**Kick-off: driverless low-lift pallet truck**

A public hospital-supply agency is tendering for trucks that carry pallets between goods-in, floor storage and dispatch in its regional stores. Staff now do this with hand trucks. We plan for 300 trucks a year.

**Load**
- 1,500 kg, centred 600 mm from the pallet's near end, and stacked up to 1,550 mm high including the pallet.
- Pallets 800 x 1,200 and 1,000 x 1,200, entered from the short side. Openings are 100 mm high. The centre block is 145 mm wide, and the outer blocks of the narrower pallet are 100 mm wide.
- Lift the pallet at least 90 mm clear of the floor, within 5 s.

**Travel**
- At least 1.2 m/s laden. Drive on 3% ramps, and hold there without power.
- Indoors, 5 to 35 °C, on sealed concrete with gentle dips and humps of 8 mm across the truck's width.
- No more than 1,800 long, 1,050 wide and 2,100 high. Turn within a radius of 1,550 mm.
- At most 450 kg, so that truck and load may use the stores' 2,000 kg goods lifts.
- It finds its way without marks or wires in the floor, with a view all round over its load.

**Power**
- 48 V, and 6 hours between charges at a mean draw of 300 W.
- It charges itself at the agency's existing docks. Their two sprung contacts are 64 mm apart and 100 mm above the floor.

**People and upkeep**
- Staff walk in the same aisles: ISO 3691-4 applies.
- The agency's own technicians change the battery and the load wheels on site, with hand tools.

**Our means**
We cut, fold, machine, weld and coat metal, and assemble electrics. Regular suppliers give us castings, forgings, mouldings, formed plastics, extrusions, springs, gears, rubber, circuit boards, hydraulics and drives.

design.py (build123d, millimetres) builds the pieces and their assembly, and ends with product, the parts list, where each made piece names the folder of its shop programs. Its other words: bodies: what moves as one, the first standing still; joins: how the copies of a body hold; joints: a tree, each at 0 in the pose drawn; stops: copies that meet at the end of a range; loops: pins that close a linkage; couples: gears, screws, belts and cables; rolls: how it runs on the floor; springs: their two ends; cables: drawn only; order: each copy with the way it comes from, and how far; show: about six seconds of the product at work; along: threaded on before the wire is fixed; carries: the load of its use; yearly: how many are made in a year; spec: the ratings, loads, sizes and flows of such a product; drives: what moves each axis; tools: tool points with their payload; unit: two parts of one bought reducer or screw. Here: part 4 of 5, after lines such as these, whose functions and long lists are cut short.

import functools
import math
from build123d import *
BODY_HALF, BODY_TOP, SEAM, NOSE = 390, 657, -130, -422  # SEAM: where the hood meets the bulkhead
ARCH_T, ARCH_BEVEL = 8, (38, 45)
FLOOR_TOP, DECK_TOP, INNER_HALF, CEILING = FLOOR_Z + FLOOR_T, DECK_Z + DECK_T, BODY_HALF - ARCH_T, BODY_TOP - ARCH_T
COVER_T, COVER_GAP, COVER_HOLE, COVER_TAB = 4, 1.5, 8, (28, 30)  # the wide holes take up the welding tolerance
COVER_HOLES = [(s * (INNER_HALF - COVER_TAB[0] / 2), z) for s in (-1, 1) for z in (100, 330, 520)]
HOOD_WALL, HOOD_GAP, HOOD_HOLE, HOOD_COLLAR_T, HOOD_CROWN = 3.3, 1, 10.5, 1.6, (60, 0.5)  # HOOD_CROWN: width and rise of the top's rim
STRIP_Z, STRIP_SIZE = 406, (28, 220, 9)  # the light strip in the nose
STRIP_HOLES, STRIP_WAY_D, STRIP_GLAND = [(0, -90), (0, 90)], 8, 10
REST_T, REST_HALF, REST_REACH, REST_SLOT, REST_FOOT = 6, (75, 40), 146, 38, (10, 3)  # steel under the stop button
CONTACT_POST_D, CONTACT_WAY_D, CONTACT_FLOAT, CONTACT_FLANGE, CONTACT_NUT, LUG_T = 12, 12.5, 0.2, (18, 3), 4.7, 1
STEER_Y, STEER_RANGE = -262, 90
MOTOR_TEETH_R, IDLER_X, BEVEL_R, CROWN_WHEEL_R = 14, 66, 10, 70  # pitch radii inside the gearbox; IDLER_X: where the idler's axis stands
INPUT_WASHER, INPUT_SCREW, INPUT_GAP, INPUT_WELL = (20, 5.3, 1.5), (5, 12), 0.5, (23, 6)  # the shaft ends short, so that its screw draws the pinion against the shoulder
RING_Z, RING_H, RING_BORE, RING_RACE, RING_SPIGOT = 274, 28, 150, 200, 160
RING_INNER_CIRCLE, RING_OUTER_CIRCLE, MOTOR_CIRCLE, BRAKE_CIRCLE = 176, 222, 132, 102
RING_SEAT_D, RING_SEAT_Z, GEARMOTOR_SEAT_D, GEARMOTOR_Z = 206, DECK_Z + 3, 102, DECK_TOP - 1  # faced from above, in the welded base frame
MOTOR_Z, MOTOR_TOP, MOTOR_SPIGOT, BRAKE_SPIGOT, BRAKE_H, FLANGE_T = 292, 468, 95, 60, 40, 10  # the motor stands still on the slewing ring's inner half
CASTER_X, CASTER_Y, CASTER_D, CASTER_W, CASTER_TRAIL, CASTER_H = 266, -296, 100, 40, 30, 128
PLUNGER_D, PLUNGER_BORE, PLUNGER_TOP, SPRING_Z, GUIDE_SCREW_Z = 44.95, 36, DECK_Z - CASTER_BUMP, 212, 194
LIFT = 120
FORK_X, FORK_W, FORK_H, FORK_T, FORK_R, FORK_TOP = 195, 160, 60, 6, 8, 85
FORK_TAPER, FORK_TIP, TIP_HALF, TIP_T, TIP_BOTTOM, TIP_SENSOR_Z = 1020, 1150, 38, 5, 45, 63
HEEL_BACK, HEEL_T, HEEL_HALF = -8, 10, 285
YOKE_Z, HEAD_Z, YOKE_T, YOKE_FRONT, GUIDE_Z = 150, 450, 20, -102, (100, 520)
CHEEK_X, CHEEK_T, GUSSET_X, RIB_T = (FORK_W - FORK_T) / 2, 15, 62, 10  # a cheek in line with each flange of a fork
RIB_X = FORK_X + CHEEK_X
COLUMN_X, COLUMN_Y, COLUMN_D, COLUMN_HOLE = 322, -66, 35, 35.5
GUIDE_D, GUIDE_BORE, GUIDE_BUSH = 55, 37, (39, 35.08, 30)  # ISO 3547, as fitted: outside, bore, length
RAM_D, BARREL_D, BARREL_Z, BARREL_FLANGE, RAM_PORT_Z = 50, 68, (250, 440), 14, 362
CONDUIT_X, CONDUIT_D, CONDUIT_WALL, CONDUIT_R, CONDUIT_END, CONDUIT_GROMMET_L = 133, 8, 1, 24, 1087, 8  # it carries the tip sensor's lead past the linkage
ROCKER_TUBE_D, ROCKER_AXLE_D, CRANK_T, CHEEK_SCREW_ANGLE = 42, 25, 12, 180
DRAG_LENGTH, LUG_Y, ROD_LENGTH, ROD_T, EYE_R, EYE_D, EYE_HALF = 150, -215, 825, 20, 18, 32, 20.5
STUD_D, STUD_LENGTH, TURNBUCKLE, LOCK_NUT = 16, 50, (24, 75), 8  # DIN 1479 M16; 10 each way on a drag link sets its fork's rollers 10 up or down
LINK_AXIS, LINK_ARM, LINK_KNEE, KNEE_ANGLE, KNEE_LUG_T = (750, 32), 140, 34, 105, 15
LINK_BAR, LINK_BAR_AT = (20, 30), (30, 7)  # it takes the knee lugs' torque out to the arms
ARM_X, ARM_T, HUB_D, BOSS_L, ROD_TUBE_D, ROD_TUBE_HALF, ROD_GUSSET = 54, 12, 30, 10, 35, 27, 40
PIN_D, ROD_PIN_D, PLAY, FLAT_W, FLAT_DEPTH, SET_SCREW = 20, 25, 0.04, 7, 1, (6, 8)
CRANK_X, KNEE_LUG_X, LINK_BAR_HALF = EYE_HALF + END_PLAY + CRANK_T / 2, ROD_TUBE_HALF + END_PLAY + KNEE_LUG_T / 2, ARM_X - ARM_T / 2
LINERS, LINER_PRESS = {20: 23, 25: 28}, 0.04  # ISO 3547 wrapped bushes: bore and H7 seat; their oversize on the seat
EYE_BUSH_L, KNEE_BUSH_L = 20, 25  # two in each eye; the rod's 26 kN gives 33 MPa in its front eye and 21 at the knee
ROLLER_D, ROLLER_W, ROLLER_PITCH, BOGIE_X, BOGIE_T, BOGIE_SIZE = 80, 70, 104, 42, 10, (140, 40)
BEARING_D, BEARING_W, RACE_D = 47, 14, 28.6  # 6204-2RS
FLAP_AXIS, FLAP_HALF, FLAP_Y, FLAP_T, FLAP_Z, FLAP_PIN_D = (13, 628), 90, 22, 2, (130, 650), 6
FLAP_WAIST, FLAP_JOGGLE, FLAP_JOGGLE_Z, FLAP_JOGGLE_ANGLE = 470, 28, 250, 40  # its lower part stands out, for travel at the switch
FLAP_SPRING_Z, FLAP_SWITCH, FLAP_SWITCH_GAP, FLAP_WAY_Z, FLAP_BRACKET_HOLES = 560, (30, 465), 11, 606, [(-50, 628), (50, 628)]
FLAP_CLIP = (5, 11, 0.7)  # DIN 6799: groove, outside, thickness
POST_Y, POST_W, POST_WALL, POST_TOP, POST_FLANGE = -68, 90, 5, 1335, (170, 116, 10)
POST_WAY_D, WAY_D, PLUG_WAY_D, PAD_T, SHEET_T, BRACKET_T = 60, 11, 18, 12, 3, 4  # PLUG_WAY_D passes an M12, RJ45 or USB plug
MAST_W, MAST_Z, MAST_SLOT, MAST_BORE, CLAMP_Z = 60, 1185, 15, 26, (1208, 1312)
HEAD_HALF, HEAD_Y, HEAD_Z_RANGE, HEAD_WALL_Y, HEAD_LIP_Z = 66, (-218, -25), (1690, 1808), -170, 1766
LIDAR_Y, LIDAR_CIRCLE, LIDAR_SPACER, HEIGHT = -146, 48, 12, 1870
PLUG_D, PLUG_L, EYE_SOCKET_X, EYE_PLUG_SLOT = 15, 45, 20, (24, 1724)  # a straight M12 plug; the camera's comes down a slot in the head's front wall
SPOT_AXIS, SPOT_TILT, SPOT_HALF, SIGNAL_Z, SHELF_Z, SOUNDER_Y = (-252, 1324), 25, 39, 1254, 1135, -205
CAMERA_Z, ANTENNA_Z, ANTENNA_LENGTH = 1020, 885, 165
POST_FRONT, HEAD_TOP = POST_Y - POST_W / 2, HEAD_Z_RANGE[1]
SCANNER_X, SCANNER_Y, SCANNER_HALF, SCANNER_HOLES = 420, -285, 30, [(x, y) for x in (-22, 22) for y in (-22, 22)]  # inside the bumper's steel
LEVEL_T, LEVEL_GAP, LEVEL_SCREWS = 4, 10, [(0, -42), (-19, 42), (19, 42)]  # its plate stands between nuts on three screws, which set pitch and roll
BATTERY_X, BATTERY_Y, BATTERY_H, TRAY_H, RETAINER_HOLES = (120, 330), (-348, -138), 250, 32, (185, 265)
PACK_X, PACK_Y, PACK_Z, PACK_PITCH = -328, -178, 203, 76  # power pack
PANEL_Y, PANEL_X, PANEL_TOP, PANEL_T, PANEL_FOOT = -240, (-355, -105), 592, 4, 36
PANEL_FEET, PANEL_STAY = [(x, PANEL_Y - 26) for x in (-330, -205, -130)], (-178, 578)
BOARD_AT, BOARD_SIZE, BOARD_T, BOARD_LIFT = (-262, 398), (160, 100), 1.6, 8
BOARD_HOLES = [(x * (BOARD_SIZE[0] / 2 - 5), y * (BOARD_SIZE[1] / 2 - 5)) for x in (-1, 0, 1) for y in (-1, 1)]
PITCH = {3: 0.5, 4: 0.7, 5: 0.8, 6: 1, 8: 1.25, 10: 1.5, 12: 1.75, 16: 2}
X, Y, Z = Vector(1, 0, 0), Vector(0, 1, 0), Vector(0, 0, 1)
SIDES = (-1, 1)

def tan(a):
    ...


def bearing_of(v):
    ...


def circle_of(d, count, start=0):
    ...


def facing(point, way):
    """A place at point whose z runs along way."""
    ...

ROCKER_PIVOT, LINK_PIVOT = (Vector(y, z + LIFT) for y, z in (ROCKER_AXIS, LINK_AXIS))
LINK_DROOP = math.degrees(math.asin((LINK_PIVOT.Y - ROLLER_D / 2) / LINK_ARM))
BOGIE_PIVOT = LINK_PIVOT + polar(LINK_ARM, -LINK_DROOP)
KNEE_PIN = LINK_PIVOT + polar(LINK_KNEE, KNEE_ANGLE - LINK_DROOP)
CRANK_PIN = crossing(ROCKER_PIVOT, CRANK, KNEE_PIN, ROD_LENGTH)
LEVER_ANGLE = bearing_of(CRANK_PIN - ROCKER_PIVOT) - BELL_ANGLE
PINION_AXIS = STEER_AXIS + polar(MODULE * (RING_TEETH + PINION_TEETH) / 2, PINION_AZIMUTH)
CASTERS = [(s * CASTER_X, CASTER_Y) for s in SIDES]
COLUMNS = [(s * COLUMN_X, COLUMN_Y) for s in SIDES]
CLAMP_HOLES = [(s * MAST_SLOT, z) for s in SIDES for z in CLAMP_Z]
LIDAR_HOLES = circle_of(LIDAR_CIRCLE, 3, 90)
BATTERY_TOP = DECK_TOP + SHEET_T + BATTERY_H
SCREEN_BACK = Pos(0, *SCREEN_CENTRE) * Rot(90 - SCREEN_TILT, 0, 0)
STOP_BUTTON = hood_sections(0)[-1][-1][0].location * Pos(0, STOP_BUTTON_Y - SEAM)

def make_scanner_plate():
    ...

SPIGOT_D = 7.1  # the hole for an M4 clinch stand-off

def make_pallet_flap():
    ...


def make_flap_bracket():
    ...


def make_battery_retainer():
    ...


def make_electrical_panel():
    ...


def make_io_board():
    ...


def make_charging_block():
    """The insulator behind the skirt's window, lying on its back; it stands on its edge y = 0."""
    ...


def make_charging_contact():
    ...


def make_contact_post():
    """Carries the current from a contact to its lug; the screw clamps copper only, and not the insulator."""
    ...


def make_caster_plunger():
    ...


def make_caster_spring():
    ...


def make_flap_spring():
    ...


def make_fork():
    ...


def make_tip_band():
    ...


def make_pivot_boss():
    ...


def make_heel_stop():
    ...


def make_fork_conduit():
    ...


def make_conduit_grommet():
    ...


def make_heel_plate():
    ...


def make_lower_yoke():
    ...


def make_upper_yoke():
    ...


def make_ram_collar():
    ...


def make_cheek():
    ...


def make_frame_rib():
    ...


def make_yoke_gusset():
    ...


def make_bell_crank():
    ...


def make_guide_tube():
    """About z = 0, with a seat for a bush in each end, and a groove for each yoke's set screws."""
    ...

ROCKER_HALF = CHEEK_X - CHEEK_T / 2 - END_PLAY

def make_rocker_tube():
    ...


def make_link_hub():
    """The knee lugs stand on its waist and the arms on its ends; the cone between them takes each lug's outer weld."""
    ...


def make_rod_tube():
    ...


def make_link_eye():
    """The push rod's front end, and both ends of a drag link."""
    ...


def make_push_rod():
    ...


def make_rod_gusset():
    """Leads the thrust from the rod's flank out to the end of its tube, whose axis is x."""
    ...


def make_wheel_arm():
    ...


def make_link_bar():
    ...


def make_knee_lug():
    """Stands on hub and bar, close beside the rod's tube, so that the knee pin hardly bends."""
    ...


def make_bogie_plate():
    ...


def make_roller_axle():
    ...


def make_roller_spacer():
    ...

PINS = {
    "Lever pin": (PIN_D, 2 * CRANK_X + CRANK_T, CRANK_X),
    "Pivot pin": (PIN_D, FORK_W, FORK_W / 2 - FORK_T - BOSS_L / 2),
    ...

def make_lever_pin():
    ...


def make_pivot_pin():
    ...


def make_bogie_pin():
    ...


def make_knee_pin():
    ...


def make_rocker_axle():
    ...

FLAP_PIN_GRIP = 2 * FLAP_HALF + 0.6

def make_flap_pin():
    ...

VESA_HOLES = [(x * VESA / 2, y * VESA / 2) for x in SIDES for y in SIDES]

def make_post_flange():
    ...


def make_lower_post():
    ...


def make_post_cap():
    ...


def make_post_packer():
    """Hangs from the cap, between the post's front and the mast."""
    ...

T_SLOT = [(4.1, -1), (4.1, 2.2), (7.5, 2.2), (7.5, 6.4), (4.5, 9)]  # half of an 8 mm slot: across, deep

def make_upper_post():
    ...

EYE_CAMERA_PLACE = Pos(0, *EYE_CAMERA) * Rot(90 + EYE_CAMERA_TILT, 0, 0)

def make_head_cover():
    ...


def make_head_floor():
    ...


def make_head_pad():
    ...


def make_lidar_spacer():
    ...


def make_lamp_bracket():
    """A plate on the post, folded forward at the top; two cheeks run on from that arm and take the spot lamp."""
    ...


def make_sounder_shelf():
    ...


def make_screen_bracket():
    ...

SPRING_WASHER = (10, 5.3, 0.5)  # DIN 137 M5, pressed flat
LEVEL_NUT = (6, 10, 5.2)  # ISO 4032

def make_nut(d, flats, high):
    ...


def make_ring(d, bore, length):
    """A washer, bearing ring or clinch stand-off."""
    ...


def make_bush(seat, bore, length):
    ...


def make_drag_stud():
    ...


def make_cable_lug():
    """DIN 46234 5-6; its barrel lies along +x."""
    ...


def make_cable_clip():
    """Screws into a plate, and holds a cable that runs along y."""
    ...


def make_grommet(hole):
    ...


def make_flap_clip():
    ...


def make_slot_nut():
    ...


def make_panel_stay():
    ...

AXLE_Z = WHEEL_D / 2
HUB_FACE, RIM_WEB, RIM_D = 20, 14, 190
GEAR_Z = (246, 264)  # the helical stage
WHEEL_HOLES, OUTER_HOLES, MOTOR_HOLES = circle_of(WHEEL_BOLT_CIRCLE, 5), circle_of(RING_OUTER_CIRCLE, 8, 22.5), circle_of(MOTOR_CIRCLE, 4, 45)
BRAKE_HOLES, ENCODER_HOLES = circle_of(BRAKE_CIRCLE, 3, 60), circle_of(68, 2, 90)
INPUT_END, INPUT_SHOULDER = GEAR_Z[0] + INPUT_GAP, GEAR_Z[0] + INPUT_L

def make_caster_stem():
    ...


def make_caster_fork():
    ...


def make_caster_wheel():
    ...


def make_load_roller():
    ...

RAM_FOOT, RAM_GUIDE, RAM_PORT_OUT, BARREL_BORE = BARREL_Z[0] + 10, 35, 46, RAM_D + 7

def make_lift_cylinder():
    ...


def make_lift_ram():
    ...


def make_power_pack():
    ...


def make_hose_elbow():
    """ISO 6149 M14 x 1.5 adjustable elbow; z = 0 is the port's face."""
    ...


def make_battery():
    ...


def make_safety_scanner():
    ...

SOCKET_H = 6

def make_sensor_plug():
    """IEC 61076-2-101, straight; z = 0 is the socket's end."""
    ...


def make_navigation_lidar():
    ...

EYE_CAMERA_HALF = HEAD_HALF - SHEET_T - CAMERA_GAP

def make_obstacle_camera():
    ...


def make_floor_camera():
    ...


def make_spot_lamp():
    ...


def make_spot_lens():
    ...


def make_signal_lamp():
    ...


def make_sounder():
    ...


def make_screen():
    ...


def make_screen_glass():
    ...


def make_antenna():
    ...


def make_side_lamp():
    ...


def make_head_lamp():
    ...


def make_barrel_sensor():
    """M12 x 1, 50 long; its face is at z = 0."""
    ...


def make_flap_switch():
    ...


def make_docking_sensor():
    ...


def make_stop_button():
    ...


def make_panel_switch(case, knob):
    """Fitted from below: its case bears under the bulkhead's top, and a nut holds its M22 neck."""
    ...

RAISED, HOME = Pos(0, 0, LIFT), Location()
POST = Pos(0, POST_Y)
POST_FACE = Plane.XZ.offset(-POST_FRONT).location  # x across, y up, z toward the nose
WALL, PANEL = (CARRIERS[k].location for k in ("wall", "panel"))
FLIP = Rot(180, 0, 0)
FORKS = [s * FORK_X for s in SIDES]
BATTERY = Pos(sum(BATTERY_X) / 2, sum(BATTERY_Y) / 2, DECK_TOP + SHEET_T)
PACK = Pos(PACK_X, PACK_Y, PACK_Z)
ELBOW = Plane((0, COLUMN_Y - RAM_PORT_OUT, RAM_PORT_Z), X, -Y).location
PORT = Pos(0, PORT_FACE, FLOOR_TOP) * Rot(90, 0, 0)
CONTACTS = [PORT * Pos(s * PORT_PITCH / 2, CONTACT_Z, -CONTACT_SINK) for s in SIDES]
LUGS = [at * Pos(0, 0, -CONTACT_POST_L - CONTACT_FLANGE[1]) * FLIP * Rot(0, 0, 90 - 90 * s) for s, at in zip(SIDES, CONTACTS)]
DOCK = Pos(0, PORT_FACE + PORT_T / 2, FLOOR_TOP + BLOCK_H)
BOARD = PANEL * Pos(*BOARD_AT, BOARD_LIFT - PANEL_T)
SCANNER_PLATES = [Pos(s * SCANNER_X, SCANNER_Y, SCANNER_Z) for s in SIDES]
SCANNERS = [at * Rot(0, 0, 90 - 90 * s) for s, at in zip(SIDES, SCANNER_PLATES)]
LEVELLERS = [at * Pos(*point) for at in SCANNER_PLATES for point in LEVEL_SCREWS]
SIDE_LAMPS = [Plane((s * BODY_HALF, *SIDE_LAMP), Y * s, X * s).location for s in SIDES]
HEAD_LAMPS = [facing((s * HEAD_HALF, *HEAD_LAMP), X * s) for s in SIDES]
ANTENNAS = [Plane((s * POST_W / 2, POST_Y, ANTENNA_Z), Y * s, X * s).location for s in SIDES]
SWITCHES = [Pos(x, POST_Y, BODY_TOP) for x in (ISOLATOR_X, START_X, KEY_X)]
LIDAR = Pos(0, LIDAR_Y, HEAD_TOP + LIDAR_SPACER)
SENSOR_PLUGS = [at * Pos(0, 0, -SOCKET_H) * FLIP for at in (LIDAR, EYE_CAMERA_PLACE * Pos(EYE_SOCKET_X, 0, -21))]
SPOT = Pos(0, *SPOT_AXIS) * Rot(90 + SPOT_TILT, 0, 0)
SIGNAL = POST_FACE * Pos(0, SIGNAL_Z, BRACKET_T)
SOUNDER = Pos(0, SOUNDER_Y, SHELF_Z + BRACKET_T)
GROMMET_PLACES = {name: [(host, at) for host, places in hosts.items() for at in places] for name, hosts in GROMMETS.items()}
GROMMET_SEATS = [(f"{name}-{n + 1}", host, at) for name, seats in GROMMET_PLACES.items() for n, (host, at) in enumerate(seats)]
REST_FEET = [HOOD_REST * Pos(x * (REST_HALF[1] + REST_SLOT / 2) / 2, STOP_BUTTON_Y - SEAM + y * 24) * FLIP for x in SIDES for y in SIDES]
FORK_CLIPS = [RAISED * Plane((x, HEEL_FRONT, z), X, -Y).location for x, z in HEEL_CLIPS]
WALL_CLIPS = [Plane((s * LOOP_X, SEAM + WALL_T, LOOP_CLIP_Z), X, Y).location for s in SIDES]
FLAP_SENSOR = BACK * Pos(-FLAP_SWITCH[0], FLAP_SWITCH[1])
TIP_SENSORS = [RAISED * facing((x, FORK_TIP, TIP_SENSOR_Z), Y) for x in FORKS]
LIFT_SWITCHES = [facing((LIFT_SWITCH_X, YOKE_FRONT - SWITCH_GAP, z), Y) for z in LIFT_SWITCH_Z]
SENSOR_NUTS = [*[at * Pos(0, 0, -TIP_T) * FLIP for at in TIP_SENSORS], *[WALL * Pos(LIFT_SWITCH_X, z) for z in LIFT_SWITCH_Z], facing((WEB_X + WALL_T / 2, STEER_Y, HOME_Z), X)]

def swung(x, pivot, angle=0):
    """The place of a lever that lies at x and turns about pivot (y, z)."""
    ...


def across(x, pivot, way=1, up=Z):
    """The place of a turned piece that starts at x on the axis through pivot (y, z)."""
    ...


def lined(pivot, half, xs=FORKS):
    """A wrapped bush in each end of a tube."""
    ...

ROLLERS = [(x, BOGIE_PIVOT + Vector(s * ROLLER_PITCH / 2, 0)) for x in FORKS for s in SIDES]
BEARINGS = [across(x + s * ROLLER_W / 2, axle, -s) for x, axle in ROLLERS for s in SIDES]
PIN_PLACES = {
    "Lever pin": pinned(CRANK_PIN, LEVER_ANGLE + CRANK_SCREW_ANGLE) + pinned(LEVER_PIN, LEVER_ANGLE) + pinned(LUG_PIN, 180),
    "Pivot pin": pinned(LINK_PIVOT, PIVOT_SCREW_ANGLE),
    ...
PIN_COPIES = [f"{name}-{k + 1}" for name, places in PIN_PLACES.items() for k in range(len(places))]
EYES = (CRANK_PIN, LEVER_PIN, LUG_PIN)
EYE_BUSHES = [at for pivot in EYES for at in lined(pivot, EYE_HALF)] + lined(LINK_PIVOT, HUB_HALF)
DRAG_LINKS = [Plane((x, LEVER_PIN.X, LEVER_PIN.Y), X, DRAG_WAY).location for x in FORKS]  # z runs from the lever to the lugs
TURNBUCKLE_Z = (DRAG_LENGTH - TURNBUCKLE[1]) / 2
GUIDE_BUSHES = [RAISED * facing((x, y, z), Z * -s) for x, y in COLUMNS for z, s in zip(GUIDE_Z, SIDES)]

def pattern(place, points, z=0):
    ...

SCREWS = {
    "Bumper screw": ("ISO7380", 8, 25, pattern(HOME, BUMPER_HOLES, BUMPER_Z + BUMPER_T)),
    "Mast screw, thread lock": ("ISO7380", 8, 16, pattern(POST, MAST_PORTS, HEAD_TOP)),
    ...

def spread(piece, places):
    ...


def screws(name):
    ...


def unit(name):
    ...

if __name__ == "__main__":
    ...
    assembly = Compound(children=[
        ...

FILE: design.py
        *spread(make_caster_spring(), pattern(HOME, CASTERS, SPRING_Z)),  # Caster spring
        *spread(make_caster_plunger(), pattern(HOME, CASTERS, CASTER_H)),  # Caster plunger
        *screws("Caster guide screw, thread lock"),  # Caster guide screw, thread lock
        *spread(make_caster_stem(), pattern(HOME, CASTERS)),  # Caster stem
        *spread(make_caster_fork(), pattern(HOME, CASTERS)),  # Caster swivel
        *spread(make_caster_wheel(), [facing((x, y + CASTER_TRAIL, CASTER_D / 2), X) for x, y in CASTERS]),  # Caster wheel
        # Hydraulics
        Pos(0, COLUMN_Y) * make_lift_cylinder(),  # Lift cylinder-1
        RAISED * Pos(0, COLUMN_Y) * make_lift_ram(),  # Lift ram-1
        *screws("Cylinder screw"),  # Cylinder screw
        RAISED * Pos(0, COLUMN_Y, HEAD_Z) * make_ram_collar(),  # Ram collar-1
        *screws("Ram screw, thread lock"),  # Ram screw, thread lock
        ELBOW * make_hose_elbow(),  # Hose elbow-1
        PACK * make_power_pack(),  # Power pack-1
        *screws("Pack screw"),  # Pack screw
        *spread(make_barrel_sensor(), LIFT_SWITCHES),  # Lift switch
        # Fork frame
        *spread(make_fork(), [RAISED * Pos(x, 0) for x in FORKS]),  # Fork
        *spread(make_tip_band(), [RAISED * Pos(x, 0) for x in FORKS]),  # Tip band
        *spread(make_heel_stop(), [RAISED * Pos(x, 0, FORK_TOP) for x in FORKS]),  # Heel stop
        *spread(make_pivot_boss(), [swung(x + s * PINS["Pivot pin"][2], LINK_PIVOT) for x in FORKS for s in SIDES]),  # Pivot boss
        *spread(make_fork_conduit(), [RAISED * Pos(s * FORK_X, 0, TIP_SENSOR_Z) * Rot(0, 90 + 90 * s, 0) for s in SIDES]),  # Fork conduit
        *spread(make_conduit_grommet(), [RAISED * facing((x, CONDUIT_END - CONDUIT_GROMMET_L, TIP_SENSOR_Z), Y) for x in FORKS]),  # Conduit grommet
        *spread(make_barrel_sensor(), TIP_SENSORS),  # Tip sensor
        *spread(make_nut(12, 18, 6), SENSOR_NUTS),  # Sensor nut
        RAISED * Pos(0, HEEL_BACK) * make_heel_plate(),  # Heel plate-1
        *spread(make_cable_clip(), FORK_CLIPS + WALL_CLIPS),  # Cable clip
        RAISED * Pos(0, 0, YOKE_Z) * make_lower_yoke(),  # Lower yoke-1
        RAISED * Pos(0, 0, HEAD_Z) * make_upper_yoke(),  # Upper yoke-1
        *spread(make_cheek(), [RAISED * Pos(x + s * CHEEK_X, 0) for x in FORKS for s in SIDES]),  # Cheek
        *spread(make_frame_rib(), [RAISED * Pos(s * RIB_X, 0) for s in SIDES]),  # Frame rib
        *spread(make_yoke_gusset(), [RAISED * Pos(s * GUSSET_X, 0) for s in SIDES]),  # Yoke gusset
        *spread(make_guide_tube(), pattern(RAISED, COLUMNS, sum(GUIDE_Z) / 2)),  # Guide tube
        *spread(make_bush(*GUIDE_BUSH), GUIDE_BUSHES),  # Guide bush
        *screws("Guide set screw, thread lock"),  # Guide set screw, thread lock
        # Linkage
        *spread(make_rocker_tube(), [across(x, ROCKER_PIVOT) for x in FORKS]),  # Rocker tube
        *spread(make_bell_crank(), [swung(x + s * CRANK_X, ROCKER_PIVOT, LEVER_ANGLE) for x in FORKS for s in SIDES]),  # Bell crank
        *spread(make_link_eye(), [across(x, pivot) for pivot in EYES for x in FORKS]),  # Link eye
        *spread(make_drag_stud(), [at * Pos(0, 0, EYE_D / 2) for at in DRAG_LINKS]),  # Drag link stud
        *spread(make_drag_stud(), [at * Pos(0, 0, DRAG_LENGTH - EYE_D / 2) * FLIP for at in DRAG_LINKS]),  # Drag link left-hand stud

        *spread(make_nut(STUD_D, *TURNBUCKLE), [at * Pos(0, 0, TURNBUCKLE_Z) for at in DRAG_LINKS]),  # Drag link turnbuckle
        *spread(make_nut(STUD_D, TURNBUCKLE[0], LOCK_NUT), [at * Pos(0, 0, TURNBUCKLE_Z - LOCK_NUT) for at in DRAG_LINKS]),  # Drag link lock nut
        *spread(make_nut(STUD_D, TURNBUCKLE[0], LOCK_NUT), [at * Pos(0, 0, TURNBUCKLE_Z + TURNBUCKLE[1]) for at in DRAG_LINKS]),  # Drag link left-hand lock nut
        *spread(make_push_rod(), [swung(x, CRANK_PIN, bearing_of(KNEE_PIN - CRANK_PIN)) for x in FORKS]),  # Push rod
        *spread(make_rod_tube(), [across(x, KNEE_PIN) for x in FORKS]),  # Rod tube
        *spread(make_rod_gusset(), [swung(x, KNEE_PIN, bearing_of(KNEE_PIN - CRANK_PIN)) * Rot(0, 90 - 90 * s, 0) for x in FORKS for s in SIDES]),  # Rod gusset
        *spread(make_link_hub(), [across(x, LINK_PIVOT) for x in FORKS]),  # Link hub
        *spread(make_wheel_arm(), [swung(x + s * ARM_X, LINK_PIVOT, -LINK_DROOP) for x in FORKS for s in SIDES]),  # Wheel arm
        *spread(make_knee_lug(), [swung(x + s * KNEE_LUG_X, LINK_PIVOT, -LINK_DROOP) for x in FORKS for s in SIDES]),  # Knee lug
        *spread(make_link_bar(), [swung(x, LINK_PIVOT, -LINK_DROOP) * Pos(0, *LINK_BAR_AT) for x in FORKS]),  # Link bar
        *spread(make_bush(LINERS[PIN_D], PIN_D, EYE_BUSH_L), EYE_BUSHES),  # Eye bush
        *spread(make_bush(LINERS[PIN_D], PIN_D, ARM_T), lined(BOGIE_PIVOT, ARM_X + ARM_T / 2)),  # Arm bush
        *spread(make_bush(LINERS[ROD_PIN_D], ROD_PIN_D, KNEE_BUSH_L), lined(KNEE_PIN, ROD_TUBE_HALF)),  # Knee bush
        *spread(make_bush(LINERS[ROCKER_AXLE_D], ROCKER_AXLE_D, ROCKER_AXLE_D), lined(ROCKER_PIVOT, ROCKER_HALF)),  # Rocker bush
        *spread(make_rocker_axle(), PIN_PLACES["Rocker axle"]),  # Rocker axle
        *spread(make_lever_pin(), PIN_PLACES["Lever pin"]),  # Lever pin
        *spread(make_pivot_pin(), PIN_PLACES["Pivot pin"]),  # Pivot pin
        *spread(make_knee_pin(), PIN_PLACES["Knee pin"]),  # Knee pin
        *spread(make_bogie_pin(), PIN_PLACES["Bogie pin"]),  # Bogie pin
        *screws("Pin set screw, thread lock"),  # Pin set screw, thread lock
        # Tandem rollers
        *spread(make_bogie_plate(), [swung(x + s * BOGIE_X, BOGIE_PIVOT) for x in FORKS for s in SIDES]),  # Bogie plate
        *spread(make_roller_axle(), [across(x - BOGIE_X - BOGIE_T / 2, axle) for x, axle in ROLLERS]),  # Roller axle
        *screws("Axle set screw, thread lock"),  # Axle set screw, thread lock
        *spread(make_load_roller(), [across(x, axle) for x, axle in ROLLERS]),  # Load roller
        *spread(make_ring(RACE_D, PIN_D, BEARING_W), BEARINGS),  # Bearing inner ring
        *spread(make_ring(BEARING_D, RACE_D + 0.05, BEARING_W), BEARINGS),  # Bearing outer ring
        *spread(make_roller_spacer(), [across(x - ROLLER_W / 2 + BEARING_W, axle) for x, axle in ROLLERS]),  # Roller spacer
        *spread(make_ring(28, PIN_D, BOGIE_X - BOGIE_T / 2 - ROLLER_W / 2), [at * FLIP for at in BEARINGS]),  # Roller shim
        # Pallet flap
        HOME * make_flap_bracket(),  # Flap bracket-1
        *screws("Flap screw, thread lock"),  # Flap screw, thread lock
        HOME * make_pallet_flap(),  # Pallet flap-1
        across(0, Vector(*FLAP_AXIS)) * make_flap_pin(),  # Flap pin-1
        *spread(make_flap_clip(), [across(s * (FLAP_PIN_GRIP / 2 + 0.02), Vector(*FLAP_AXIS), s, -Z) for s in SIDES]),  # Flap clip
        facing((0, 0, FLAP_SPRING_Z), Y) * make_flap_spring(),  # Flap spring-1
        facing((0, -COVER_T, FLAP_SPRING_Z), Y) * make_ring(SPIGOT_D, 4, 10),  # Spring spigot-1
        *screws("Flap stop screw, thread lock"),  # Flap stop screw, thread lock
        FLAP_SENSOR * make_flap_switch(),  # Flap switch-1
        *screws("Flap switch screw"),  # Flap switch screw
        # Supply and controls
        BATTERY * make_battery(),  # Battery-1
        Pos(sum(RETAINER_HOLES) / 2, SEAM, BATTERY_TOP) * make_battery_retainer(),  # Battery retainer-1
        *screws("Retainer screw, thread lock"),  # Retainer screw, thread lock
        PORT * make_charging_block(),  # Charging block-1
        *spread(make_charging_contact(), CONTACTS),  # Charging contact
        *screws("Contact screw"),  # Contact screw
        *spread(make_contact_post(), [at * FLIP for at in CONTACTS]),  # Contact post
        *spread(make_ring(*SPRING_WASHER), [at * Pos(0, 0, LUG_T) for at in LUGS]),  # Contact spring washer
        *spread(make_nut(5, 8, CONTACT_NUT), [at * Pos(0, 0, LUG_T + SPRING_WASHER[2]) for at in LUGS]),  # Contact nut
        *spread(make_cable_lug(), LUGS),  # Cable lug
        *screws("Port screw"),  # Port screw
        DOCK * make_docking_sensor(),  # Docking sensor-1
        *screws("Dock screw"),  # Dock screw
        HOME * make_electrical_panel(),  # Electrical panel-1
        WALL * Pos(*PANEL_STAY) * make_panel_stay(),  # Panel stay-1
        *screws("Panel screw, thread lock"),  # Panel screw, thread lock
        unit("Traction drive"),  # Traction drive-1
        unit("Steering drive"),  # Steering drive-1
        unit("Main contactor"),  # Main contactor-1
        unit("Main fuse"),  # Main fuse-1
        unit("Control fuse"),  # Control fuse-1
        unit("Bus block"),  # Bus block-1
        unit("Precharge relay"),  # Precharge relay-1
        unit("Navigation computer"),  # Navigation computer-1
        unit("Safety controller"),  # Safety controller-1
        unit("Radio switch"),  # Radio switch-1
        unit("Converter"),  # Converter-1
        unit("Fused terminals"),  # Fused terminals-1
        unit("Inertial sensor"),  # Inertial sensor-1
        *screws("Unit screw"),  # Unit screw
        BOARD * make_io_board(),  # IO board-1
        *spread(make_ring(4.2, 3, BOARD_LIFT), pattern(BOARD, BOARD_HOLES, -BOARD_LIFT)),  # Board stand-off
        *screws("Board screw"),  # Board screw
        SWITCHES[0] * make_panel_switch(56, 22),  # Isolator-1
        SWITCHES[1] * make_panel_switch(30, 14),  # Start button-1
        SWITCHES[2] * make_panel_switch(30, 20),  # Key switch-1
        STOP_BUTTON * make_stop_button(),  # Stop button-1
        *spread(make_nut(22, 27, 6), [*SWITCHES, STOP_BUTTON * Pos(0, 0, -HOOD_WALL) * FLIP]),  # Panel nut
        *spread(make_safety_scanner(), SCANNERS),  # Safety scanner
        *spread(make_scanner_plate(), SCANNER_PLATES),  # Scanner plate
        *screws("Scanner screw, thread lock"),  # Scanner screw, thread lock
        *screws("Levelling screw, thread lock"),  # Levelling screw, thread lock
        *spread(make_nut(*LEVEL_NUT), [at * Pos(0, 0, -LEVEL_T) * FLIP for at in LEVELLERS]),  # Levelling nut
        *spread(make_nut(*LEVEL_NUT), LEVELLERS),  # Levelling lock nut
        *spread(make_side_lamp(), SIDE_LAMPS),  # Side lamp
        *screws("Side lamp screw"),  # Side lamp screw
        # Post
        POST * Pos(0, 0, BODY_TOP) * make_post_flange(),  # Post flange-1
        *screws("Post screw"),  # Post screw
        POST * make_lower_post(),  # Lower post-1
        POST * Pos(0, 0, POST_TOP) * make_post_cap(),  # Post cap-1
        Pos(0, POST_Y - MAST_W / 2) * make_post_packer(),  # Post packer-1
        POST * Pos(0, 0, MAST_Z) * make_upper_post(),  # Upper post-1
        *spread(make_slot_nut(), [Plane((x, POST_Y - MAST_W / 2 + T_SLOT[1][1], z), X, Y).location for x, z in CLAMP_HOLES]),  # Slot nut
        *screws("Clamp screw"),  # Clamp screw
        *screws("Lower clamp screw"),  # Lower clamp screw
        *screws("Mast rest screw, thread lock"),  # Mast rest screw, thread lock
        Pos(0, POST_FRONT) * make_lamp_bracket(),  # Lamp bracket-1
        SPOT * make_spot_lamp(),  # Spot lamp-1
        SPOT * make_spot_lens(),  # Spot lens-1
        *screws("Spot screw, thread lock"),  # Spot screw, thread lock
        SIGNAL * make_signal_lamp(),  # Signal lamp-1
        Pos(0, POST_FRONT) * make_sounder_shelf(),  # Sounder shelf-1
        SOUNDER * make_sounder(),  # Sounder-1
        *screws("Sounder screw"),  # Sounder screw
        POST_FACE * Pos(0, CAMERA_Z) * make_floor_camera(),  # Floor camera-1
        *screws("Post device screw"),  # Post device screw
        HOME * make_screen_bracket(),  # Screen bracket-1
        SCREEN_BACK * make_screen(),  # Screen-1
        SCREEN_BACK * make_screen_glass(),  # Screen glass-1
        *screws("Screen screw, thread lock"),  # Screen screw, thread lock
        *screws("Bracket screw, thread lock"),  # Bracket screw, thread lock
        *spread(make_antenna(), ANTENNAS),  # Antenna
        *spread(make_grommet(WAY_D), [at for _, at in GROMMET_PLACES["Cable grommet"]]),  # Cable grommet
        *spread(make_grommet(PLUG_WAY_D), [at for _, at in GROMMET_PLACES["Plug grommet"]]),  # Plug grommet
        # Head
        HOME * make_head_cover(),  # Head cover-1
        HOME * make_head_floor(),  # Head floor-1
        Pos(0, HEAD_Y[1] - SHEET_T) * make_head_pad(),  # Head pad-1
        *screws("Head floor screw, thread lock"),  # Head floor screw, thread lock
        *screws("Mast screw, thread lock"),  # Mast screw, thread lock
        *spread(make_lidar_spacer(), pattern(LIDAR, LIDAR_HOLES, -LIDAR_SPACER)),  # Lidar spacer
        LIDAR * make_navigation_lidar(),  # Navigation lidar-1
        *screws("Lidar screw"),  # Lidar screw
        EYE_CAMERA_PLACE * make_obstacle_camera(),  # Obstacle camera-1
        *spread(make_sensor_plug(), SENSOR_PLUGS),  # Sensor plug
        *screws("Camera screw, thread lock"),  # Camera screw, thread lock
        *spread(make_head_lamp(), HEAD_LAMPS),  # Head lamp
    ])


# ================================================================ The product

GREY, BLACK, YELLOW = "#3d3e43 paint", "#232326 paint", "#e9b00e paint"
S235, S355, PIN_STEEL = "mild steel S235", "structural steel S355", "alloy steel 42CrMo4"
MADE = {  # material and finish: pieces
    (S355, GREY): ["Floor plate", "Lower wall", "Upper wall", "Web", "Steering stop", "Deck", "Link lug", "Post pad", "Column seat", "Caster sleeve", "Caster flange", "Post packer", "Scanner shelf", "Shelf rib"],
    (S235, GREY): ["Bulkhead", "Skirt", "Scanner plate", "Notch guard", "Hood tab", "Hood rest", "Cover tab", "Battery tray", "Back cover", "Bumper plate", "Bumper band", "Battery retainer", "Post flange", "Lower post", "Post cap", "Head cover", "Head floor", "Head pad"],
    (S355, BLACK): ["Fork", "Tip band", "Heel stop", "Pivot boss", "Heel plate", "Lower yoke", "Upper yoke", "Cheek", "Frame rib", "Yoke gusset", "Rocker tube", "Bell crank", "Link eye", "Push rod", "Rod tube", "Rod gusset", "Link hub", "Wheel arm", "Knee lug", "Link bar", "Lamp bracket", "Sounder shelf", "Screen bracket"],
    (S235, BLACK): ["Fork conduit", "Pallet flap", "Flap bracket"],
    (S355, "zinc steel"): ["Bogie plate", "Guide tube"],
    (PIN_STEEL, "blackened steel"): ["Rocker axle", "Lever pin", "Pivot pin", "Knee pin", "Bogie pin", "Steering pinion"],
    ("hardened shaft steel", "chrome"): ["Guide column"],
    ("steel C45", "chrome"): ["Caster plunger"],
    ("steel C45", "blackened steel"): ["Roller axle"],
    ("free-cutting steel 11SMnPb30", "zinc steel"): ["Bumper spacer", "Roller spacer", "Lidar spacer", "Ram collar", "Hood collar"],
    ("stainless steel 303", "stainless steel"): ["Flap pin"],
    ("spring steel", "blackened steel"): ["Caster spring", "Flap spring"],
    ("aluminium 6063-T6", "aluminium"): ["Upper post"],
    (S235, "zinc steel"): ["Electrical panel"],
    ("copper", "copper"): ["Charging contact", "Contact post"],
    ("phenolic laminate", "#2f8a5a plastic"): ["Charging block"],
    ("FR4", "green plastic"): ["IO board"],
    ("ABS", YELLOW): ["Hood"],
}


def thread(d, start, way, length, male=False, pitch=None):
    return {"male": male, "d": d, "pitch": pitch or PITCH[d], "from": list(Vector(start)), "to": list(Vector(start) + way * length)}


def threads(d, points, z, way, length):
    return [thread(d, (*p, z), way, length) for p in points]


def bought(name, grams, finish="black plastic", material="ABS", **more):
    return {"bought": name, "grams": grams, "finish": finish, "material": material, **more}


def steel(name, grams, finish="zinc steel", **more):
    return bought(name, grams, finish, "steel", **more)


def cased(name, grams, finish="black paint", **more):
    return bought(name, grams, finish, "aluminium", **more)


SLEWING_RING = "four-point ball slewing ring, module 2.5 x 100 outer teeth, motor flange in its inner ring, greased, lip seals"
GEARBOX = "helical and spiral bevel wheel gearbox 26:1 in oil, taper roller output bearings, lip seal, 400 N m"
DRIVE_WHEEL = "polyurethane drive wheel 230 x 75 on an iron rim, 5 bolts"
TRACTION_MOTOR = "servo motor 48 V 1500 W, 3000 rpm, 4.8 N m, 14 N m peak"
STEERING_MOTOR = "servo gearmotor 48 V 400 W, 3000 rpm, planetary reducer 40:1, 46 N m, two-channel absolute safety encoder with two outputs"
CASTER = "swivel caster with M12 stem and polyurethane wheel 100 x 40 on ball bearings, 250 kg"
CYLINDER = "single-acting hydraulic cylinder, chromed plunger 50, stroke 120, 160 bar, seal, wiper and guide ring"
SPOT_LAMP, SCREEN = "red LED warning spot lamp 24 V 6 W", "10.1 inch touch screen 24 V 8 W, VESA 75"
M12_FINE = [thread(12, (0, 0, 0), -Z, 42, True, 1)]
M22_NECK = [thread(22, (0, 0, 7), -Z, 7 + ARCH_T, True, 1.5)]
STUD_THREAD = [thread(STUD_D, (0, 0, STUD_LENGTH), -Z, STUD_LENGTH - 6, True)]
BOUGHT = {
    "Slewing inner ring": steel(SLEWING_RING, 4400, "blackened steel", threads=threads(8, circle_of(RING_INNER_CIRCLE, 8, 22.5), RING_SEAT_Z, -Z, 19) + threads(6, MOTOR_HOLES, MOTOR_Z, -Z, MOTOR_Z - RING_Z - 4)),
    "Slewing gear ring": steel(SLEWING_RING, 3500, "steel"),
    "Gearbox case": bought(GEARBOX, 13000, "#50627a paint", "cast iron", threads=threads(8, OUTER_HOLES, RING_Z, -Z, 14)),
    "Gearbox input pinion": steel(GEARBOX, 80, "steel"),
    "Gearbox bevel shaft": steel(GEARBOX, 1400, "steel"),
    "Gearbox output shaft": steel(GEARBOX, 3400, "steel", threads=threads(10, WHEEL_HOLES, HUB_FACE, Z, 18)),
    "Drive wheel rim": bought(DRIVE_WHEEL, 5200, "grey paint", "cast iron"),
    "Drive tyre": bought(DRIVE_WHEEL, 1150, "#b8452a plastic", "polyurethane"),
    "Traction motor": cased(TRACTION_MOTOR, 7000, threads=threads(6, BRAKE_HOLES, MOTOR_TOP, -Z, 12)),
    "Traction rotor": steel(TRACTION_MOTOR, 2400, "steel", threads=[thread(INPUT_SCREW[0], (0, 0, INPUT_END), Z, INPUT_SCREW[1])]),
    "Input pinion key": steel("parallel key DIN 6885 A 5 x 5 x 20", 4, "steel"),
    "Input pinion washer": steel("wide washer 5.3 x 20 x 1.5", 3, "steel"),
    "Traction brake": steel("spring-applied brake 12 N m, 24 V 25 W, with self-returning hand release lever", 2100, threads=threads(4, ENCODER_HOLES, BRAKE_H, -Z, 9)),
    "Traction encoder": cased("two-channel hollow-shaft safety encoder 2500 lines, with two outputs and a spring stator coupling", 250, "aluminium"),
    "Steering gearmotor": cased(STEERING_MOTOR, 3800),
    "Steering output shaft": steel(STEERING_MOTOR, 310, "steel"),
    "Pinion key": steel("parallel key DIN 6885 A 6 x 6 x 32", 9, "steel"),
    "Caster stem": steel(CASTER, 310, threads=[thread(12, (0, 0, CASTER_H), Z, 20, True)]),
    "Caster swivel": steel(CASTER, 520),
    "Caster wheel": bought(CASTER, 900, "#b8452a plastic", "polyurethane"),
    "Load roller": bought("load roller 80 x 70, polyurethane on a steel hub, 700 kg", 900, "#b8452a plastic", "steel"),
    "Roller shim": steel("support washer DIN 988 S 20 x 28 x 2", 5, "steel"),
    "Bearing inner ring": {"bought": "BEARING 6204"},
    "Bearing outer ring": {"bought": "BEARING 6204"},
    "Lift cylinder": steel(CYLINDER, 2800, "black paint", threads=[thread(14, (0, -RAM_PORT_OUT, RAM_PORT_Z), Y, 12, pitch=1.5)]),
    "Hose elbow": steel("adjustable hydraulic elbow ISO 6149 M14 x 1.5", 70, threads=[thread(14, (0, 0, 0), -Z, 11, True, 1.5)]),
    "Lift ram": steel(CYLINDER, 3050, "chrome", threads=[thread(10, (0, 0, HEAD_Z), -Z, 20)]),
    "Power pack": cased("hydraulic power pack 48 V 1000 W, 3.5 L/min, relief valve set and sealed at 115 bar, with relay, check, lowering and flow valves", 8500, threads=[thread(8, (s * PACK_PITCH / 2, SEAM - PACK_Y, 0), -Y, 16) for s in SIDES]),
    "Eye bush": bought("lined bronze wrapped bush ISO 3547 20 x 23 x 20", 16, "bronze", "bronze"),
    "Arm bush": bought("lined bronze wrapped bush ISO 3547 20 x 23 x 12", 10, "bronze", "bronze"),
    "Knee bush": bought("lined bronze wrapped bush ISO 3547 25 x 28 x 25", 25, "bronze", "bronze"),
    "Rocker bush": bought("lined bronze wrapped bush ISO 3547 25 x 28 x 25", 25, "bronze", "bronze"),
    "Guide bush": bought("lined bronze wrapped bush ISO 3547 35 x 39 x 30", 58, "bronze", "bronze"),
    "Caster bush": bought("lined bronze wrapped bush ISO 3547 45 x 50 x 20", 62, "bronze", "bronze"),
    "Drag link stud": steel("weld-on stud M16 x 50", 70, "black paint", threads=STUD_THREAD),
    "Drag link left-hand stud": steel("weld-on stud M16 x 50, left-hand thread", 70, "black paint", threads=STUD_THREAD),
    "Drag link turnbuckle": steel("hexagon turnbuckle DIN 1479 M16, 75 long", 180, threads=[thread(STUD_D, (0, 0, 0), Z, TURNBUCKLE[1])]),
    "Drag link left-hand lock nut": steel("thin nut DIN 439 M16, left-hand thread", 18, threads=[thread(STUD_D, (0, 0, 0), Z, LOCK_NUT)]),
    "Lifting eye": steel("eye bolt DIN 580 M12", 170, threads=[thread(12, (0, 0, 0), -Z, 20, True)]),
    "Contact edge": bought("safety contact edge 20 x 31, self-adhesive, 8k2 end resistor", 900, "black rubber", "rubber EPDM"),
    "Battery": bought("LiFePO4 battery 48 V 40 Ah with protection, thermistor, charge relay and CAN", 24000, "#2b4f8f paint", "steel"),
    "Traction drive": cased("servo drive 48 V, 40 A, 100 A peak, CAN, 24 V logic supply, quick stop input, safe torque off", 1100),
    "Steering drive": cased("servo drive 48 V, 12 A, 30 A peak, CAN, 24 V logic supply, quick stop input, safe torque off", 450),
    "Main contactor": bought("main contactor 48 V 150 A, coil 24 V with suppressor and mirror contact", 450, material="PBT-GF30"),
    "Main fuse": bought("fuse 100 A 80 V in its holder", 150, "#c9c2b0 plastic", "PBT-GF30"),
    "Control fuse": bought("fuse 10 A 80 V in its holder", 30, "#c9c2b0 plastic", "PBT-GF30"),
    "Bus block": bought("two-pole fused distribution block 48 V 150 A", 250, "#b03028 plastic", "PBT-GF30"),
    "Precharge relay": cased("precharge relay 48 V 10 A with 22 ohm 50 W resistor, coil 24 V", 120, "aluminium"),
    "Fused terminals": bought("two-pole distribution terminals 24 V 10 A, five fused ways", 105, "#8d9094 plastic", "PA6"),
    "Navigation computer": cased("fanless navigation computer 24 V 25 W, CAN, Ethernet, USB", 1000, "aluminium"),
    "Safety controller": bought("two-channel safety controller 24 V 6 W with speed and angle monitor and 2 A safe outputs", 450, "#f2c200 plastic"),
    "Radio switch": cased("Ethernet switch with WLAN client 24 V 5 W, and two PoE ports of 15 W", 250, "#2b4f8f paint"),
    "Converter": cased("isolated DC converter 48 V to 24 V, 240 W, with fuse and enable input", 350, "aluminium"),
    "Inertial sensor": cased("inertial sensor 24 V 1 W, CAN", 40, "#d2691e paint"),
    "Isolator": bought("battery isolator switch 48 V 150 A", 200, "#b5483c plastic", "PA6", threads=M22_NECK),
    "Start button": bought("lit start and reset button 22 mm, 24 V", 50, "white plastic", "PA6", threads=M22_NECK),
    "Key switch": bought("key switch 22 mm, 48 V", 70, "chrome", "PA6", threads=M22_NECK),
    "Stop button": bought("emergency stop button 22 mm, mushroom 40, two break contacts", 70, "#a3140f plastic", "PA6", threads=[thread(22, (0, 0, 0), -Z, 16, True, 1.5)]),
    "Panel nut": bought("panel nut M22 x 1.5", 10, "black paint", "brass", threads=[thread(22, (0, 0, 0), Z, 6, pitch=1.5)]),
    "Safety scanner": cased("safety laser scanner 270 degrees with switched fields, 24 V 4 W, M12 lead", 450, "#17171a plastic", threads=threads(4, SCANNER_HOLES, 0, Z, 9)),
    "Navigation lidar": cased("navigation lidar 360 degrees with sun cap, PoE 6 W", 450, "#141416 plastic", threads=threads(4, LIDAR_HOLES, 0, Z, 9) + [thread(12, (0, 0, 0), -Z, SOCKET_H, True, 1)]),
    "Obstacle camera": cased("3D obstacle camera, PoE 8 W", 500, "#2a2d31 paint", threads=[thread(4, (s * EYE_CAMERA_HALF, y, -6), X * -s, 9) for s in SIDES for y in (-16, 16)] + [thread(12, (EYE_SOCKET_X, 0, -21), -Z, SOCKET_H, True, 1)]),
    "Sensor plug": bought("straight M12 plug, moulded on its Ethernet lead", 12, material="TPU", threads=[thread(12, (0, 0, 1 - SOCKET_H), Z, SOCKET_H - 1, pitch=1)]),
    "Floor camera": cased("depth camera, USB 5 V 2 W", 110),
    "Spot lamp": cased(SPOT_LAMP, 380, threads=[thread(6, (s * SPOT_HALF, 0, 0), X * -s, 12) for s in SIDES]),
    "Spot lens": bought(SPOT_LAMP, 30, "#ff3020 plastic", "PC"),
    "Signal lamp": bought("amber and green LED signal lamp 24 V 3 W", 110, "#ffb000 plastic", "PC"),
    "Sounder": bought("sounder with red flasher 24 V 4 W", 220, "#5a1512 plastic", "PC"),
    "Screen": cased(SCREEN, 1300, "#1b1b1e paint", threads=threads(4, VESA_HOLES, 0, Z, 9)),
    "Screen glass": bought(SCREEN, 80, "#343a4e plastic", "glass"),
    "Antenna": bought("WLAN rod antenna with bulkhead base M10", 40, threads=[thread(10, (0, 0, 0), -Z, 10, True)]),
    "Light strip": bought("white LED light bar 24 V 3 W, with two M5 inserts and a lead", 60, "white plastic", "PC", threads=threads(5, STRIP_HOLES, 0, Z, STRIP_SIZE[2] - 1)),
    "Side lamp": bought("LED turn lamp 24 V 1 W", 30, "#c9c9c4 plastic", "PC"),
    "Head lamp": bought("red LED marker lamp M12 x 1, 24 V 0.5 W", 12, "#b02020 plastic", "PC", threads=[thread(12, (0, 0, 0), -Z, 14, True, 1)]),
    "Tip sensor": bought("photoelectric sensor M12 x 1, 24 V PNP", 30, "nickel", "brass", threads=M12_FINE),
    "Lift switch": bought("inductive proximity switch M12 x 1, 4 mm range, 24 V PNP", 30, "nickel", "brass", threads=M12_FINE),
    "Steering home switch": bought("inductive proximity switch M12 x 1, 4 mm range, 24 V PNP", 30, "nickel", "brass", threads=M12_FINE),
    "Flap switch": bought("flat inductive proximity switch, 8 mm range, 24 V PNP", 25, "#e07818 plastic"),
    "Docking sensor": bought("infrared docking sensor 24 V 1 W", 40, "#cfcfc8 plastic"),
    "Conduit grommet": bought("push-in end grommet for a 6 mm bore", 0.2, "black rubber", "rubber EPDM"),
    "Cable grommet": bought("push-in cable grommet for an 11 mm hole", 1, "black rubber", "rubber EPDM"),
    "Plug grommet": bought("split push-in cable grommet for an 18 mm hole", 2, "black rubber", "rubber EPDM"),
    "Cable lug": bought("ring cable lug DIN 46234 5-6", 2, "nickel", "copper"),
    "Cable clip": bought("screw-in stand-off clip M4 for a 4 mm cable", 3, material="PA6", threads=[thread(4, (0, 0, 0), -Z, 8, True)]),
    "Slot nut": steel("slot nut M6 with spring ball, for an 8 mm slot", 6, threads=[thread(6, (0, 0, -2), Z, 6)]),
    "Panel stay": steel("hexagon spacer M6 x 110, male and female", 70, threads=[thread(6, (0, 0, 0), -Z, 8, True), thread(6, (0, 0, SEAM - PANEL_Y), -Z, 14)]),
    "Sensor nut": {"bought": "ISO4035 M12x1"},
    "Levelling nut": {"bought": "ISO4032 M6"},
    "Levelling lock nut": {"bought": "ISO4032 M6"},
    "Contact nut": {"bought": "ISO4032 M5"},
    "Contact spring washer": {"bought": "DIN137 M5"},
    "Drag link lock nut": {"bought": "ISO4035 M16"},
    "Column washer": {"bought": "ISO7089 M12"},
    "Cover washer": {"bought": "ISO7089 M6"},
    "Hood rest foot": {"bought": "FOOT {}x{}".format(*REST_FOOT)},
    "Spring spigot": {"bought": "STANDOFF M4x10"},
    "Board stand-off": {"bought": f"STANDOFF M3x{BOARD_LIFT}"},
    "Flap clip": {"bought": f"DIN6799 {FLAP_CLIP[0]}"},
    **{name: {"bought": f"{standard} M{d}x{length}"} for name, (standard, d, length, _) in SCREWS.items()},
}


def copies(name, *numbers):
    return [f"{name}-{k}" for k in numbers or (1,)]


def first(*names):
    return [f"{name}-1" for name in names]


def both(*names):
    return [copy for name in names for copy in copies(name, 1, 2)]


def count(name, n):
    return copies(name, *range(1, n + 1))


def all_screws(*names):
    return [copy for name in names for copy in count(name, len(SCREWS[name][3]))]


def pair(name, k):
    """The k-th two copies of a piece that comes in twos."""
    return copies(name, 2 * k - 1, 2 * k)


def eye(n):
    return [f"Link eye-{n}", *pair("Eye bush", n)]


def set_screw_of(pin):
    return PIN_COPIES.index(pin) + 1


def with_screw(name, *numbers):
    return [copy for pin in copies(name, *numbers) for copy in (pin, f"Pin set screw, thread lock-{set_screw_of(pin)}")]


HANDS = {1: "right", 2: "left"}  # seen along the travel, nose first

# ---- What moves as one
BODIES = {
    "chassis": [],
    "drive unit": first("Slewing gear ring", "Gearbox case") + all_screws("Outer ring screw"),
    "drive wheel": first("Gearbox output shaft", "Drive wheel rim", "Drive tyre") + all_screws("Wheel bolt, thread lock"),
    "bevel shaft": first("Gearbox bevel shaft"),
    "traction rotor": first("Traction rotor", "Gearbox input pinion", "Input pinion key", "Input pinion washer", "Input pinion screw, thread lock"),
    "steering pinion": first("Steering output shaft", "Pinion key", "Steering pinion", "Pinion set screw, thread lock"),
    "fork frame": first("Heel plate", "Lower yoke", "Upper yoke", "Lift ram", "Ram collar", "Ram screw, thread lock") + both("Fork", "Tip band", "Heel stop", "Fork conduit", "Conduit grommet", "Tip sensor", "Sensor nut", "Guide tube", "Frame rib", "Yoke gusset")
    + [copy for name in ("Cheek", "Guide bush", "Pivot boss") for copy in count(name, 4)] + count("Cable clip", len(FORK_CLIPS)) + all_screws("Guide set screw, thread lock") + with_screw("Rocker axle", 1, 2) + with_screw("Pivot pin", 1, 2),
    "pallet flap": first("Pallet flap"),
}
for k, hand in HANDS.items():
    BODIES |= {
        f"{hand} rocker": copies("Rocker tube", k) + pair("Bell crank", k) + pair("Rocker bush", k) + with_screw("Lever pin", k, 2 + k),
        f"{hand} drag link": [f"Drag link {name}-{k}" for name in ("stud", "left-hand stud", "turnbuckle", "lock nut", "left-hand lock nut")] + eye(2 + k) + eye(4 + k),
        f"{hand} push rod": [f"Push rod-{k}", f"Rod tube-{k}", *eye(k), *pair("Rod gusset", k), *pair("Knee bush", k)],
        f"{hand} wheel link": [f"Link hub-{k}", f"Link bar-{k}"] + pair("Wheel arm", k) + pair("Knee lug", k) + pair("Eye bush", 6 + k) + pair("Arm bush", k) + with_screw("Knee pin", k),
        f"{hand} bogie": pair("Bogie plate", k) + with_screw("Bogie pin", k) + pair("Roller axle", k) + pair("Roller spacer", k) + [c for name in ("Axle set screw, thread lock", "Bearing inner ring", "Roller shim") for n in (2 * k - 1, 2 * k) for c in pair(name, n)],
        f"{hand} caster plunger": [f"Caster plunger-{k}", f"Caster stem-{k}"],
        f"{hand} caster swivel": copies("Caster swivel", k),
        f"{hand} caster wheel": copies("Caster wheel", k),
    }
BODIES |= {f"roller {n}": copies("Load roller", n) + pair("Bearing outer ring", n) for n in (1, 2, 3, 4)}


# ---- Joins; the welds are MAG fillets, and tacks on the thin conduits
# Wrapped bushes are sold oversize for an H7 seat, and are drawn as fitted
def joined(how, hub, *others):
    return [[hub, other, how] for other in others]


JOINS = [
    *joined("weld", "Floor plate-1", *first("Lower wall", "Bulkhead", "Skirt"), *both("Web", "Column seat", "Shelf rib")),
    *joined("weld", "Lower wall-1", "Bulkhead-1", *both("Web"), *copies("Hood tab", 1, 3)),
    *joined("weld", "Deck-1", *first("Lower wall", "Upper wall", "Bulkhead", "Battery tray"), *both("Web"), *count("Link lug", 4)),
    *joined("weld", "Bulkhead-1", *first("Upper wall", "Skirt"), *both("Post pad"), *count("Cover tab", len(COVER_HOLES))),
    *joined("weld", "Upper wall-1", "Hood rest-1", *both("Post pad"), *copies("Hood tab", 2, 4)),
    *joined("weld", "Skirt-1", *both("Scanner shelf", "Shelf rib")),
    *joined("weld", "Heel plate-1", *first("Lower yoke", "Upper yoke"), *both("Fork", "Heel stop", "Frame rib", "Yoke gusset"), *count("Cheek", 4)),
    *joined("weld", "Lower yoke-1", *both("Frame rib"), *count("Cheek", 4)),
    *joined("weld", "Upper yoke-1", *both("Frame rib", "Yoke gusset")),
    *joined("weld", "Lower post-1", *first("Post flange", "Post cap")),
    *joined("weld", "Post cap-1", "Post packer-1"),
    *joined("weld", "Head floor-1", "Head pad-1"),
    *joined("weld", "Bumper plate-1", "Bumper band-1"),
    *joined("glue", "Bumper band-1", "Contact edge-1"),
    *joined("glue", "Hood rest-1", *count("Hood rest foot", len(REST_FEET))),
    *joined("press", "Electrical panel-1", *count("Board stand-off", len(BOARD_HOLES))),  # clinched
    *[[host, grommet, "press"] for grommet, host, _ in GROMMET_SEATS],
    *joined("press", "Back cover-1", "Spring spigot-1"),  # clinched: the sheet flows into its undercut
    *[join for n in (1, 2, 3, 4) for join in joined("press", f"Load roller-{n}", *pair("Bearing outer ring", n))],
    *[[f"Wheel arm-{n}", f"Arm bush-{n}", "press"] for n in (1, 2, 3, 4)],
    *[join for n in range(1, 2 * len(EYES) + 1) for join in joined("press", *eye(n))],
]

for k in HANDS:
    JOINS += [
        *joined("weld", f"Web-{k}", f"Steering stop-{k}"),
        *joined("weld", f"Scanner shelf-{k}", f"Notch guard-{k}", f"Shelf rib-{k}"),
        *joined("weld", f"Fork-{k}", f"Tip band-{k}", f"Heel stop-{k}", f"Fork conduit-{k}", *pair("Pivot boss", k)),
        *joined("weld", f"Rocker tube-{k}", *pair("Bell crank", k)),
        *joined("weld", f"Push rod-{k}", f"Link eye-{k}", f"Rod tube-{k}", *pair("Rod gusset", k)),
        *joined("weld", f"Rod tube-{k}", *pair("Rod gusset", k)),
        *joined("weld", f"Link hub-{k}", *pair("Wheel arm", k), *pair("Knee lug", k)),
        *joined("weld", f"Link bar-{k}", *pair("Wheel arm", k), *pair("Knee lug", k)),
        *joined("weld", f"Link eye-{2 + k}", f"Drag link stud-{k}"),
        *joined("weld", f"Link eye-{4 + k}", f"Drag link left-hand stud-{k}"),
        *joined("weld", f"Caster sleeve-{k}", f"Caster flange-{k}"),
        *joined("press", f"Fork conduit-{k}", f"Conduit grommet-{k}"),
        *joined("press", f"Guide tube-{k}", *pair("Guide bush", k)),
        *joined("press", f"Caster sleeve-{k}", *pair("Caster bush", k)),
        *joined("press", f"Rocker tube-{k}", *pair("Rocker bush", k)),
        *joined("press", f"Link hub-{k}", *pair("Eye bush", 6 + k)),
        *joined("press", f"Rod tube-{k}", *pair("Knee bush", k)),
    ]


# ---- Joints
def joint(name, on, at, axis=X, moves=None, kind="hinge", **more):
    return {"name": name, "type": kind, "on": on, "moves": moves or name, "at": list(at), "axis": list(axis), **more}


def on_axis(x, pivot):
    return [x, pivot.X, pivot.Y]


def bogie_tilt(lift):
    """The angle to its wheel link at which a bogie lies level."""
    return math.degrees(math.asin((LINK_PIVOT.Y + lift - ROLLER_D / 2) / LINK_ARM)) - LINK_DROOP


BOGIE_ROCK = 12  # one roller on a pallet's bottom board
FLAP_KNEE_R = 2 * FLAP_T
FLAP_KNEE = Vector(FLAP_Y + FLAP_KNEE_R, FLAP_JOGGLE_Z + FLAP_KNEE_R * tan(FLAP_JOGGLE_ANGLE / 2)) - Vector(*FLAP_AXIS)
FLAP_SWING = round(bearing_of(FLAP_KNEE) + 90 + math.degrees(math.asin((FLAP_AXIS[0] - FLAP_KNEE_R) / FLAP_KNEE.length)), 2)  # its joggle meets the cover; the pallet is on the heel stops before that
JOINTS = [
    joint("steering", "chassis", (0, STEER_Y, RING_Z + 16), Z, "drive unit", range=[-STEER_RANGE, STEER_RANGE]),  # the controller's range; the stop lug meets steel 15 degrees beyond
    joint("traction", "drive unit", (0, STEER_Y, AXLE_Z), X, "drive wheel"),
    joint("lift", "chassis", (0, COLUMN_Y, BARREL_Z[1]), Z, "fork frame", "slide", range=[-LIFT, 0]),
    joint("bevel shaft", "drive unit", (IDLER_X, STEER_Y, GEAR_Z[0]), Z),
    joint("traction rotor", "drive unit", (0, STEER_Y, RING_Z), Z),
    joint("steering pinion", "chassis", (PINION_AXIS.X, PINION_AXIS.Y, DECK_TOP), Z),
    joint("pallet flap", "chassis", (0, *FLAP_AXIS), -X, range=[0, FLAP_SWING]),
    *[joint(f"roller {n + 1}", f"{HANDS[n // 2 + 1]} bogie", on_axis(x, axle)) for n, (x, axle) in enumerate(ROLLERS)],
]
LOOPS, SPRINGS = [], [{"copy": "Flap spring-1", "from": ["chassis", [0, 0, FLAP_SPRING_Z]], "to": ["pallet flap", [0, FLAP_Y, FLAP_SPRING_Z]]}]
STOPS = [
    *[{"joint": "lift", "at": at, "between": first("Lift ram", "Lift cylinder")} for at in (-LIFT, 0)],
    *[{"joint": "pallet flap", "at": at, "between": first("Pallet flap", stop)} for at, stop in ((0, "Flap stop screw, thread lock"), (FLAP_SWING, "Back cover"))],
]
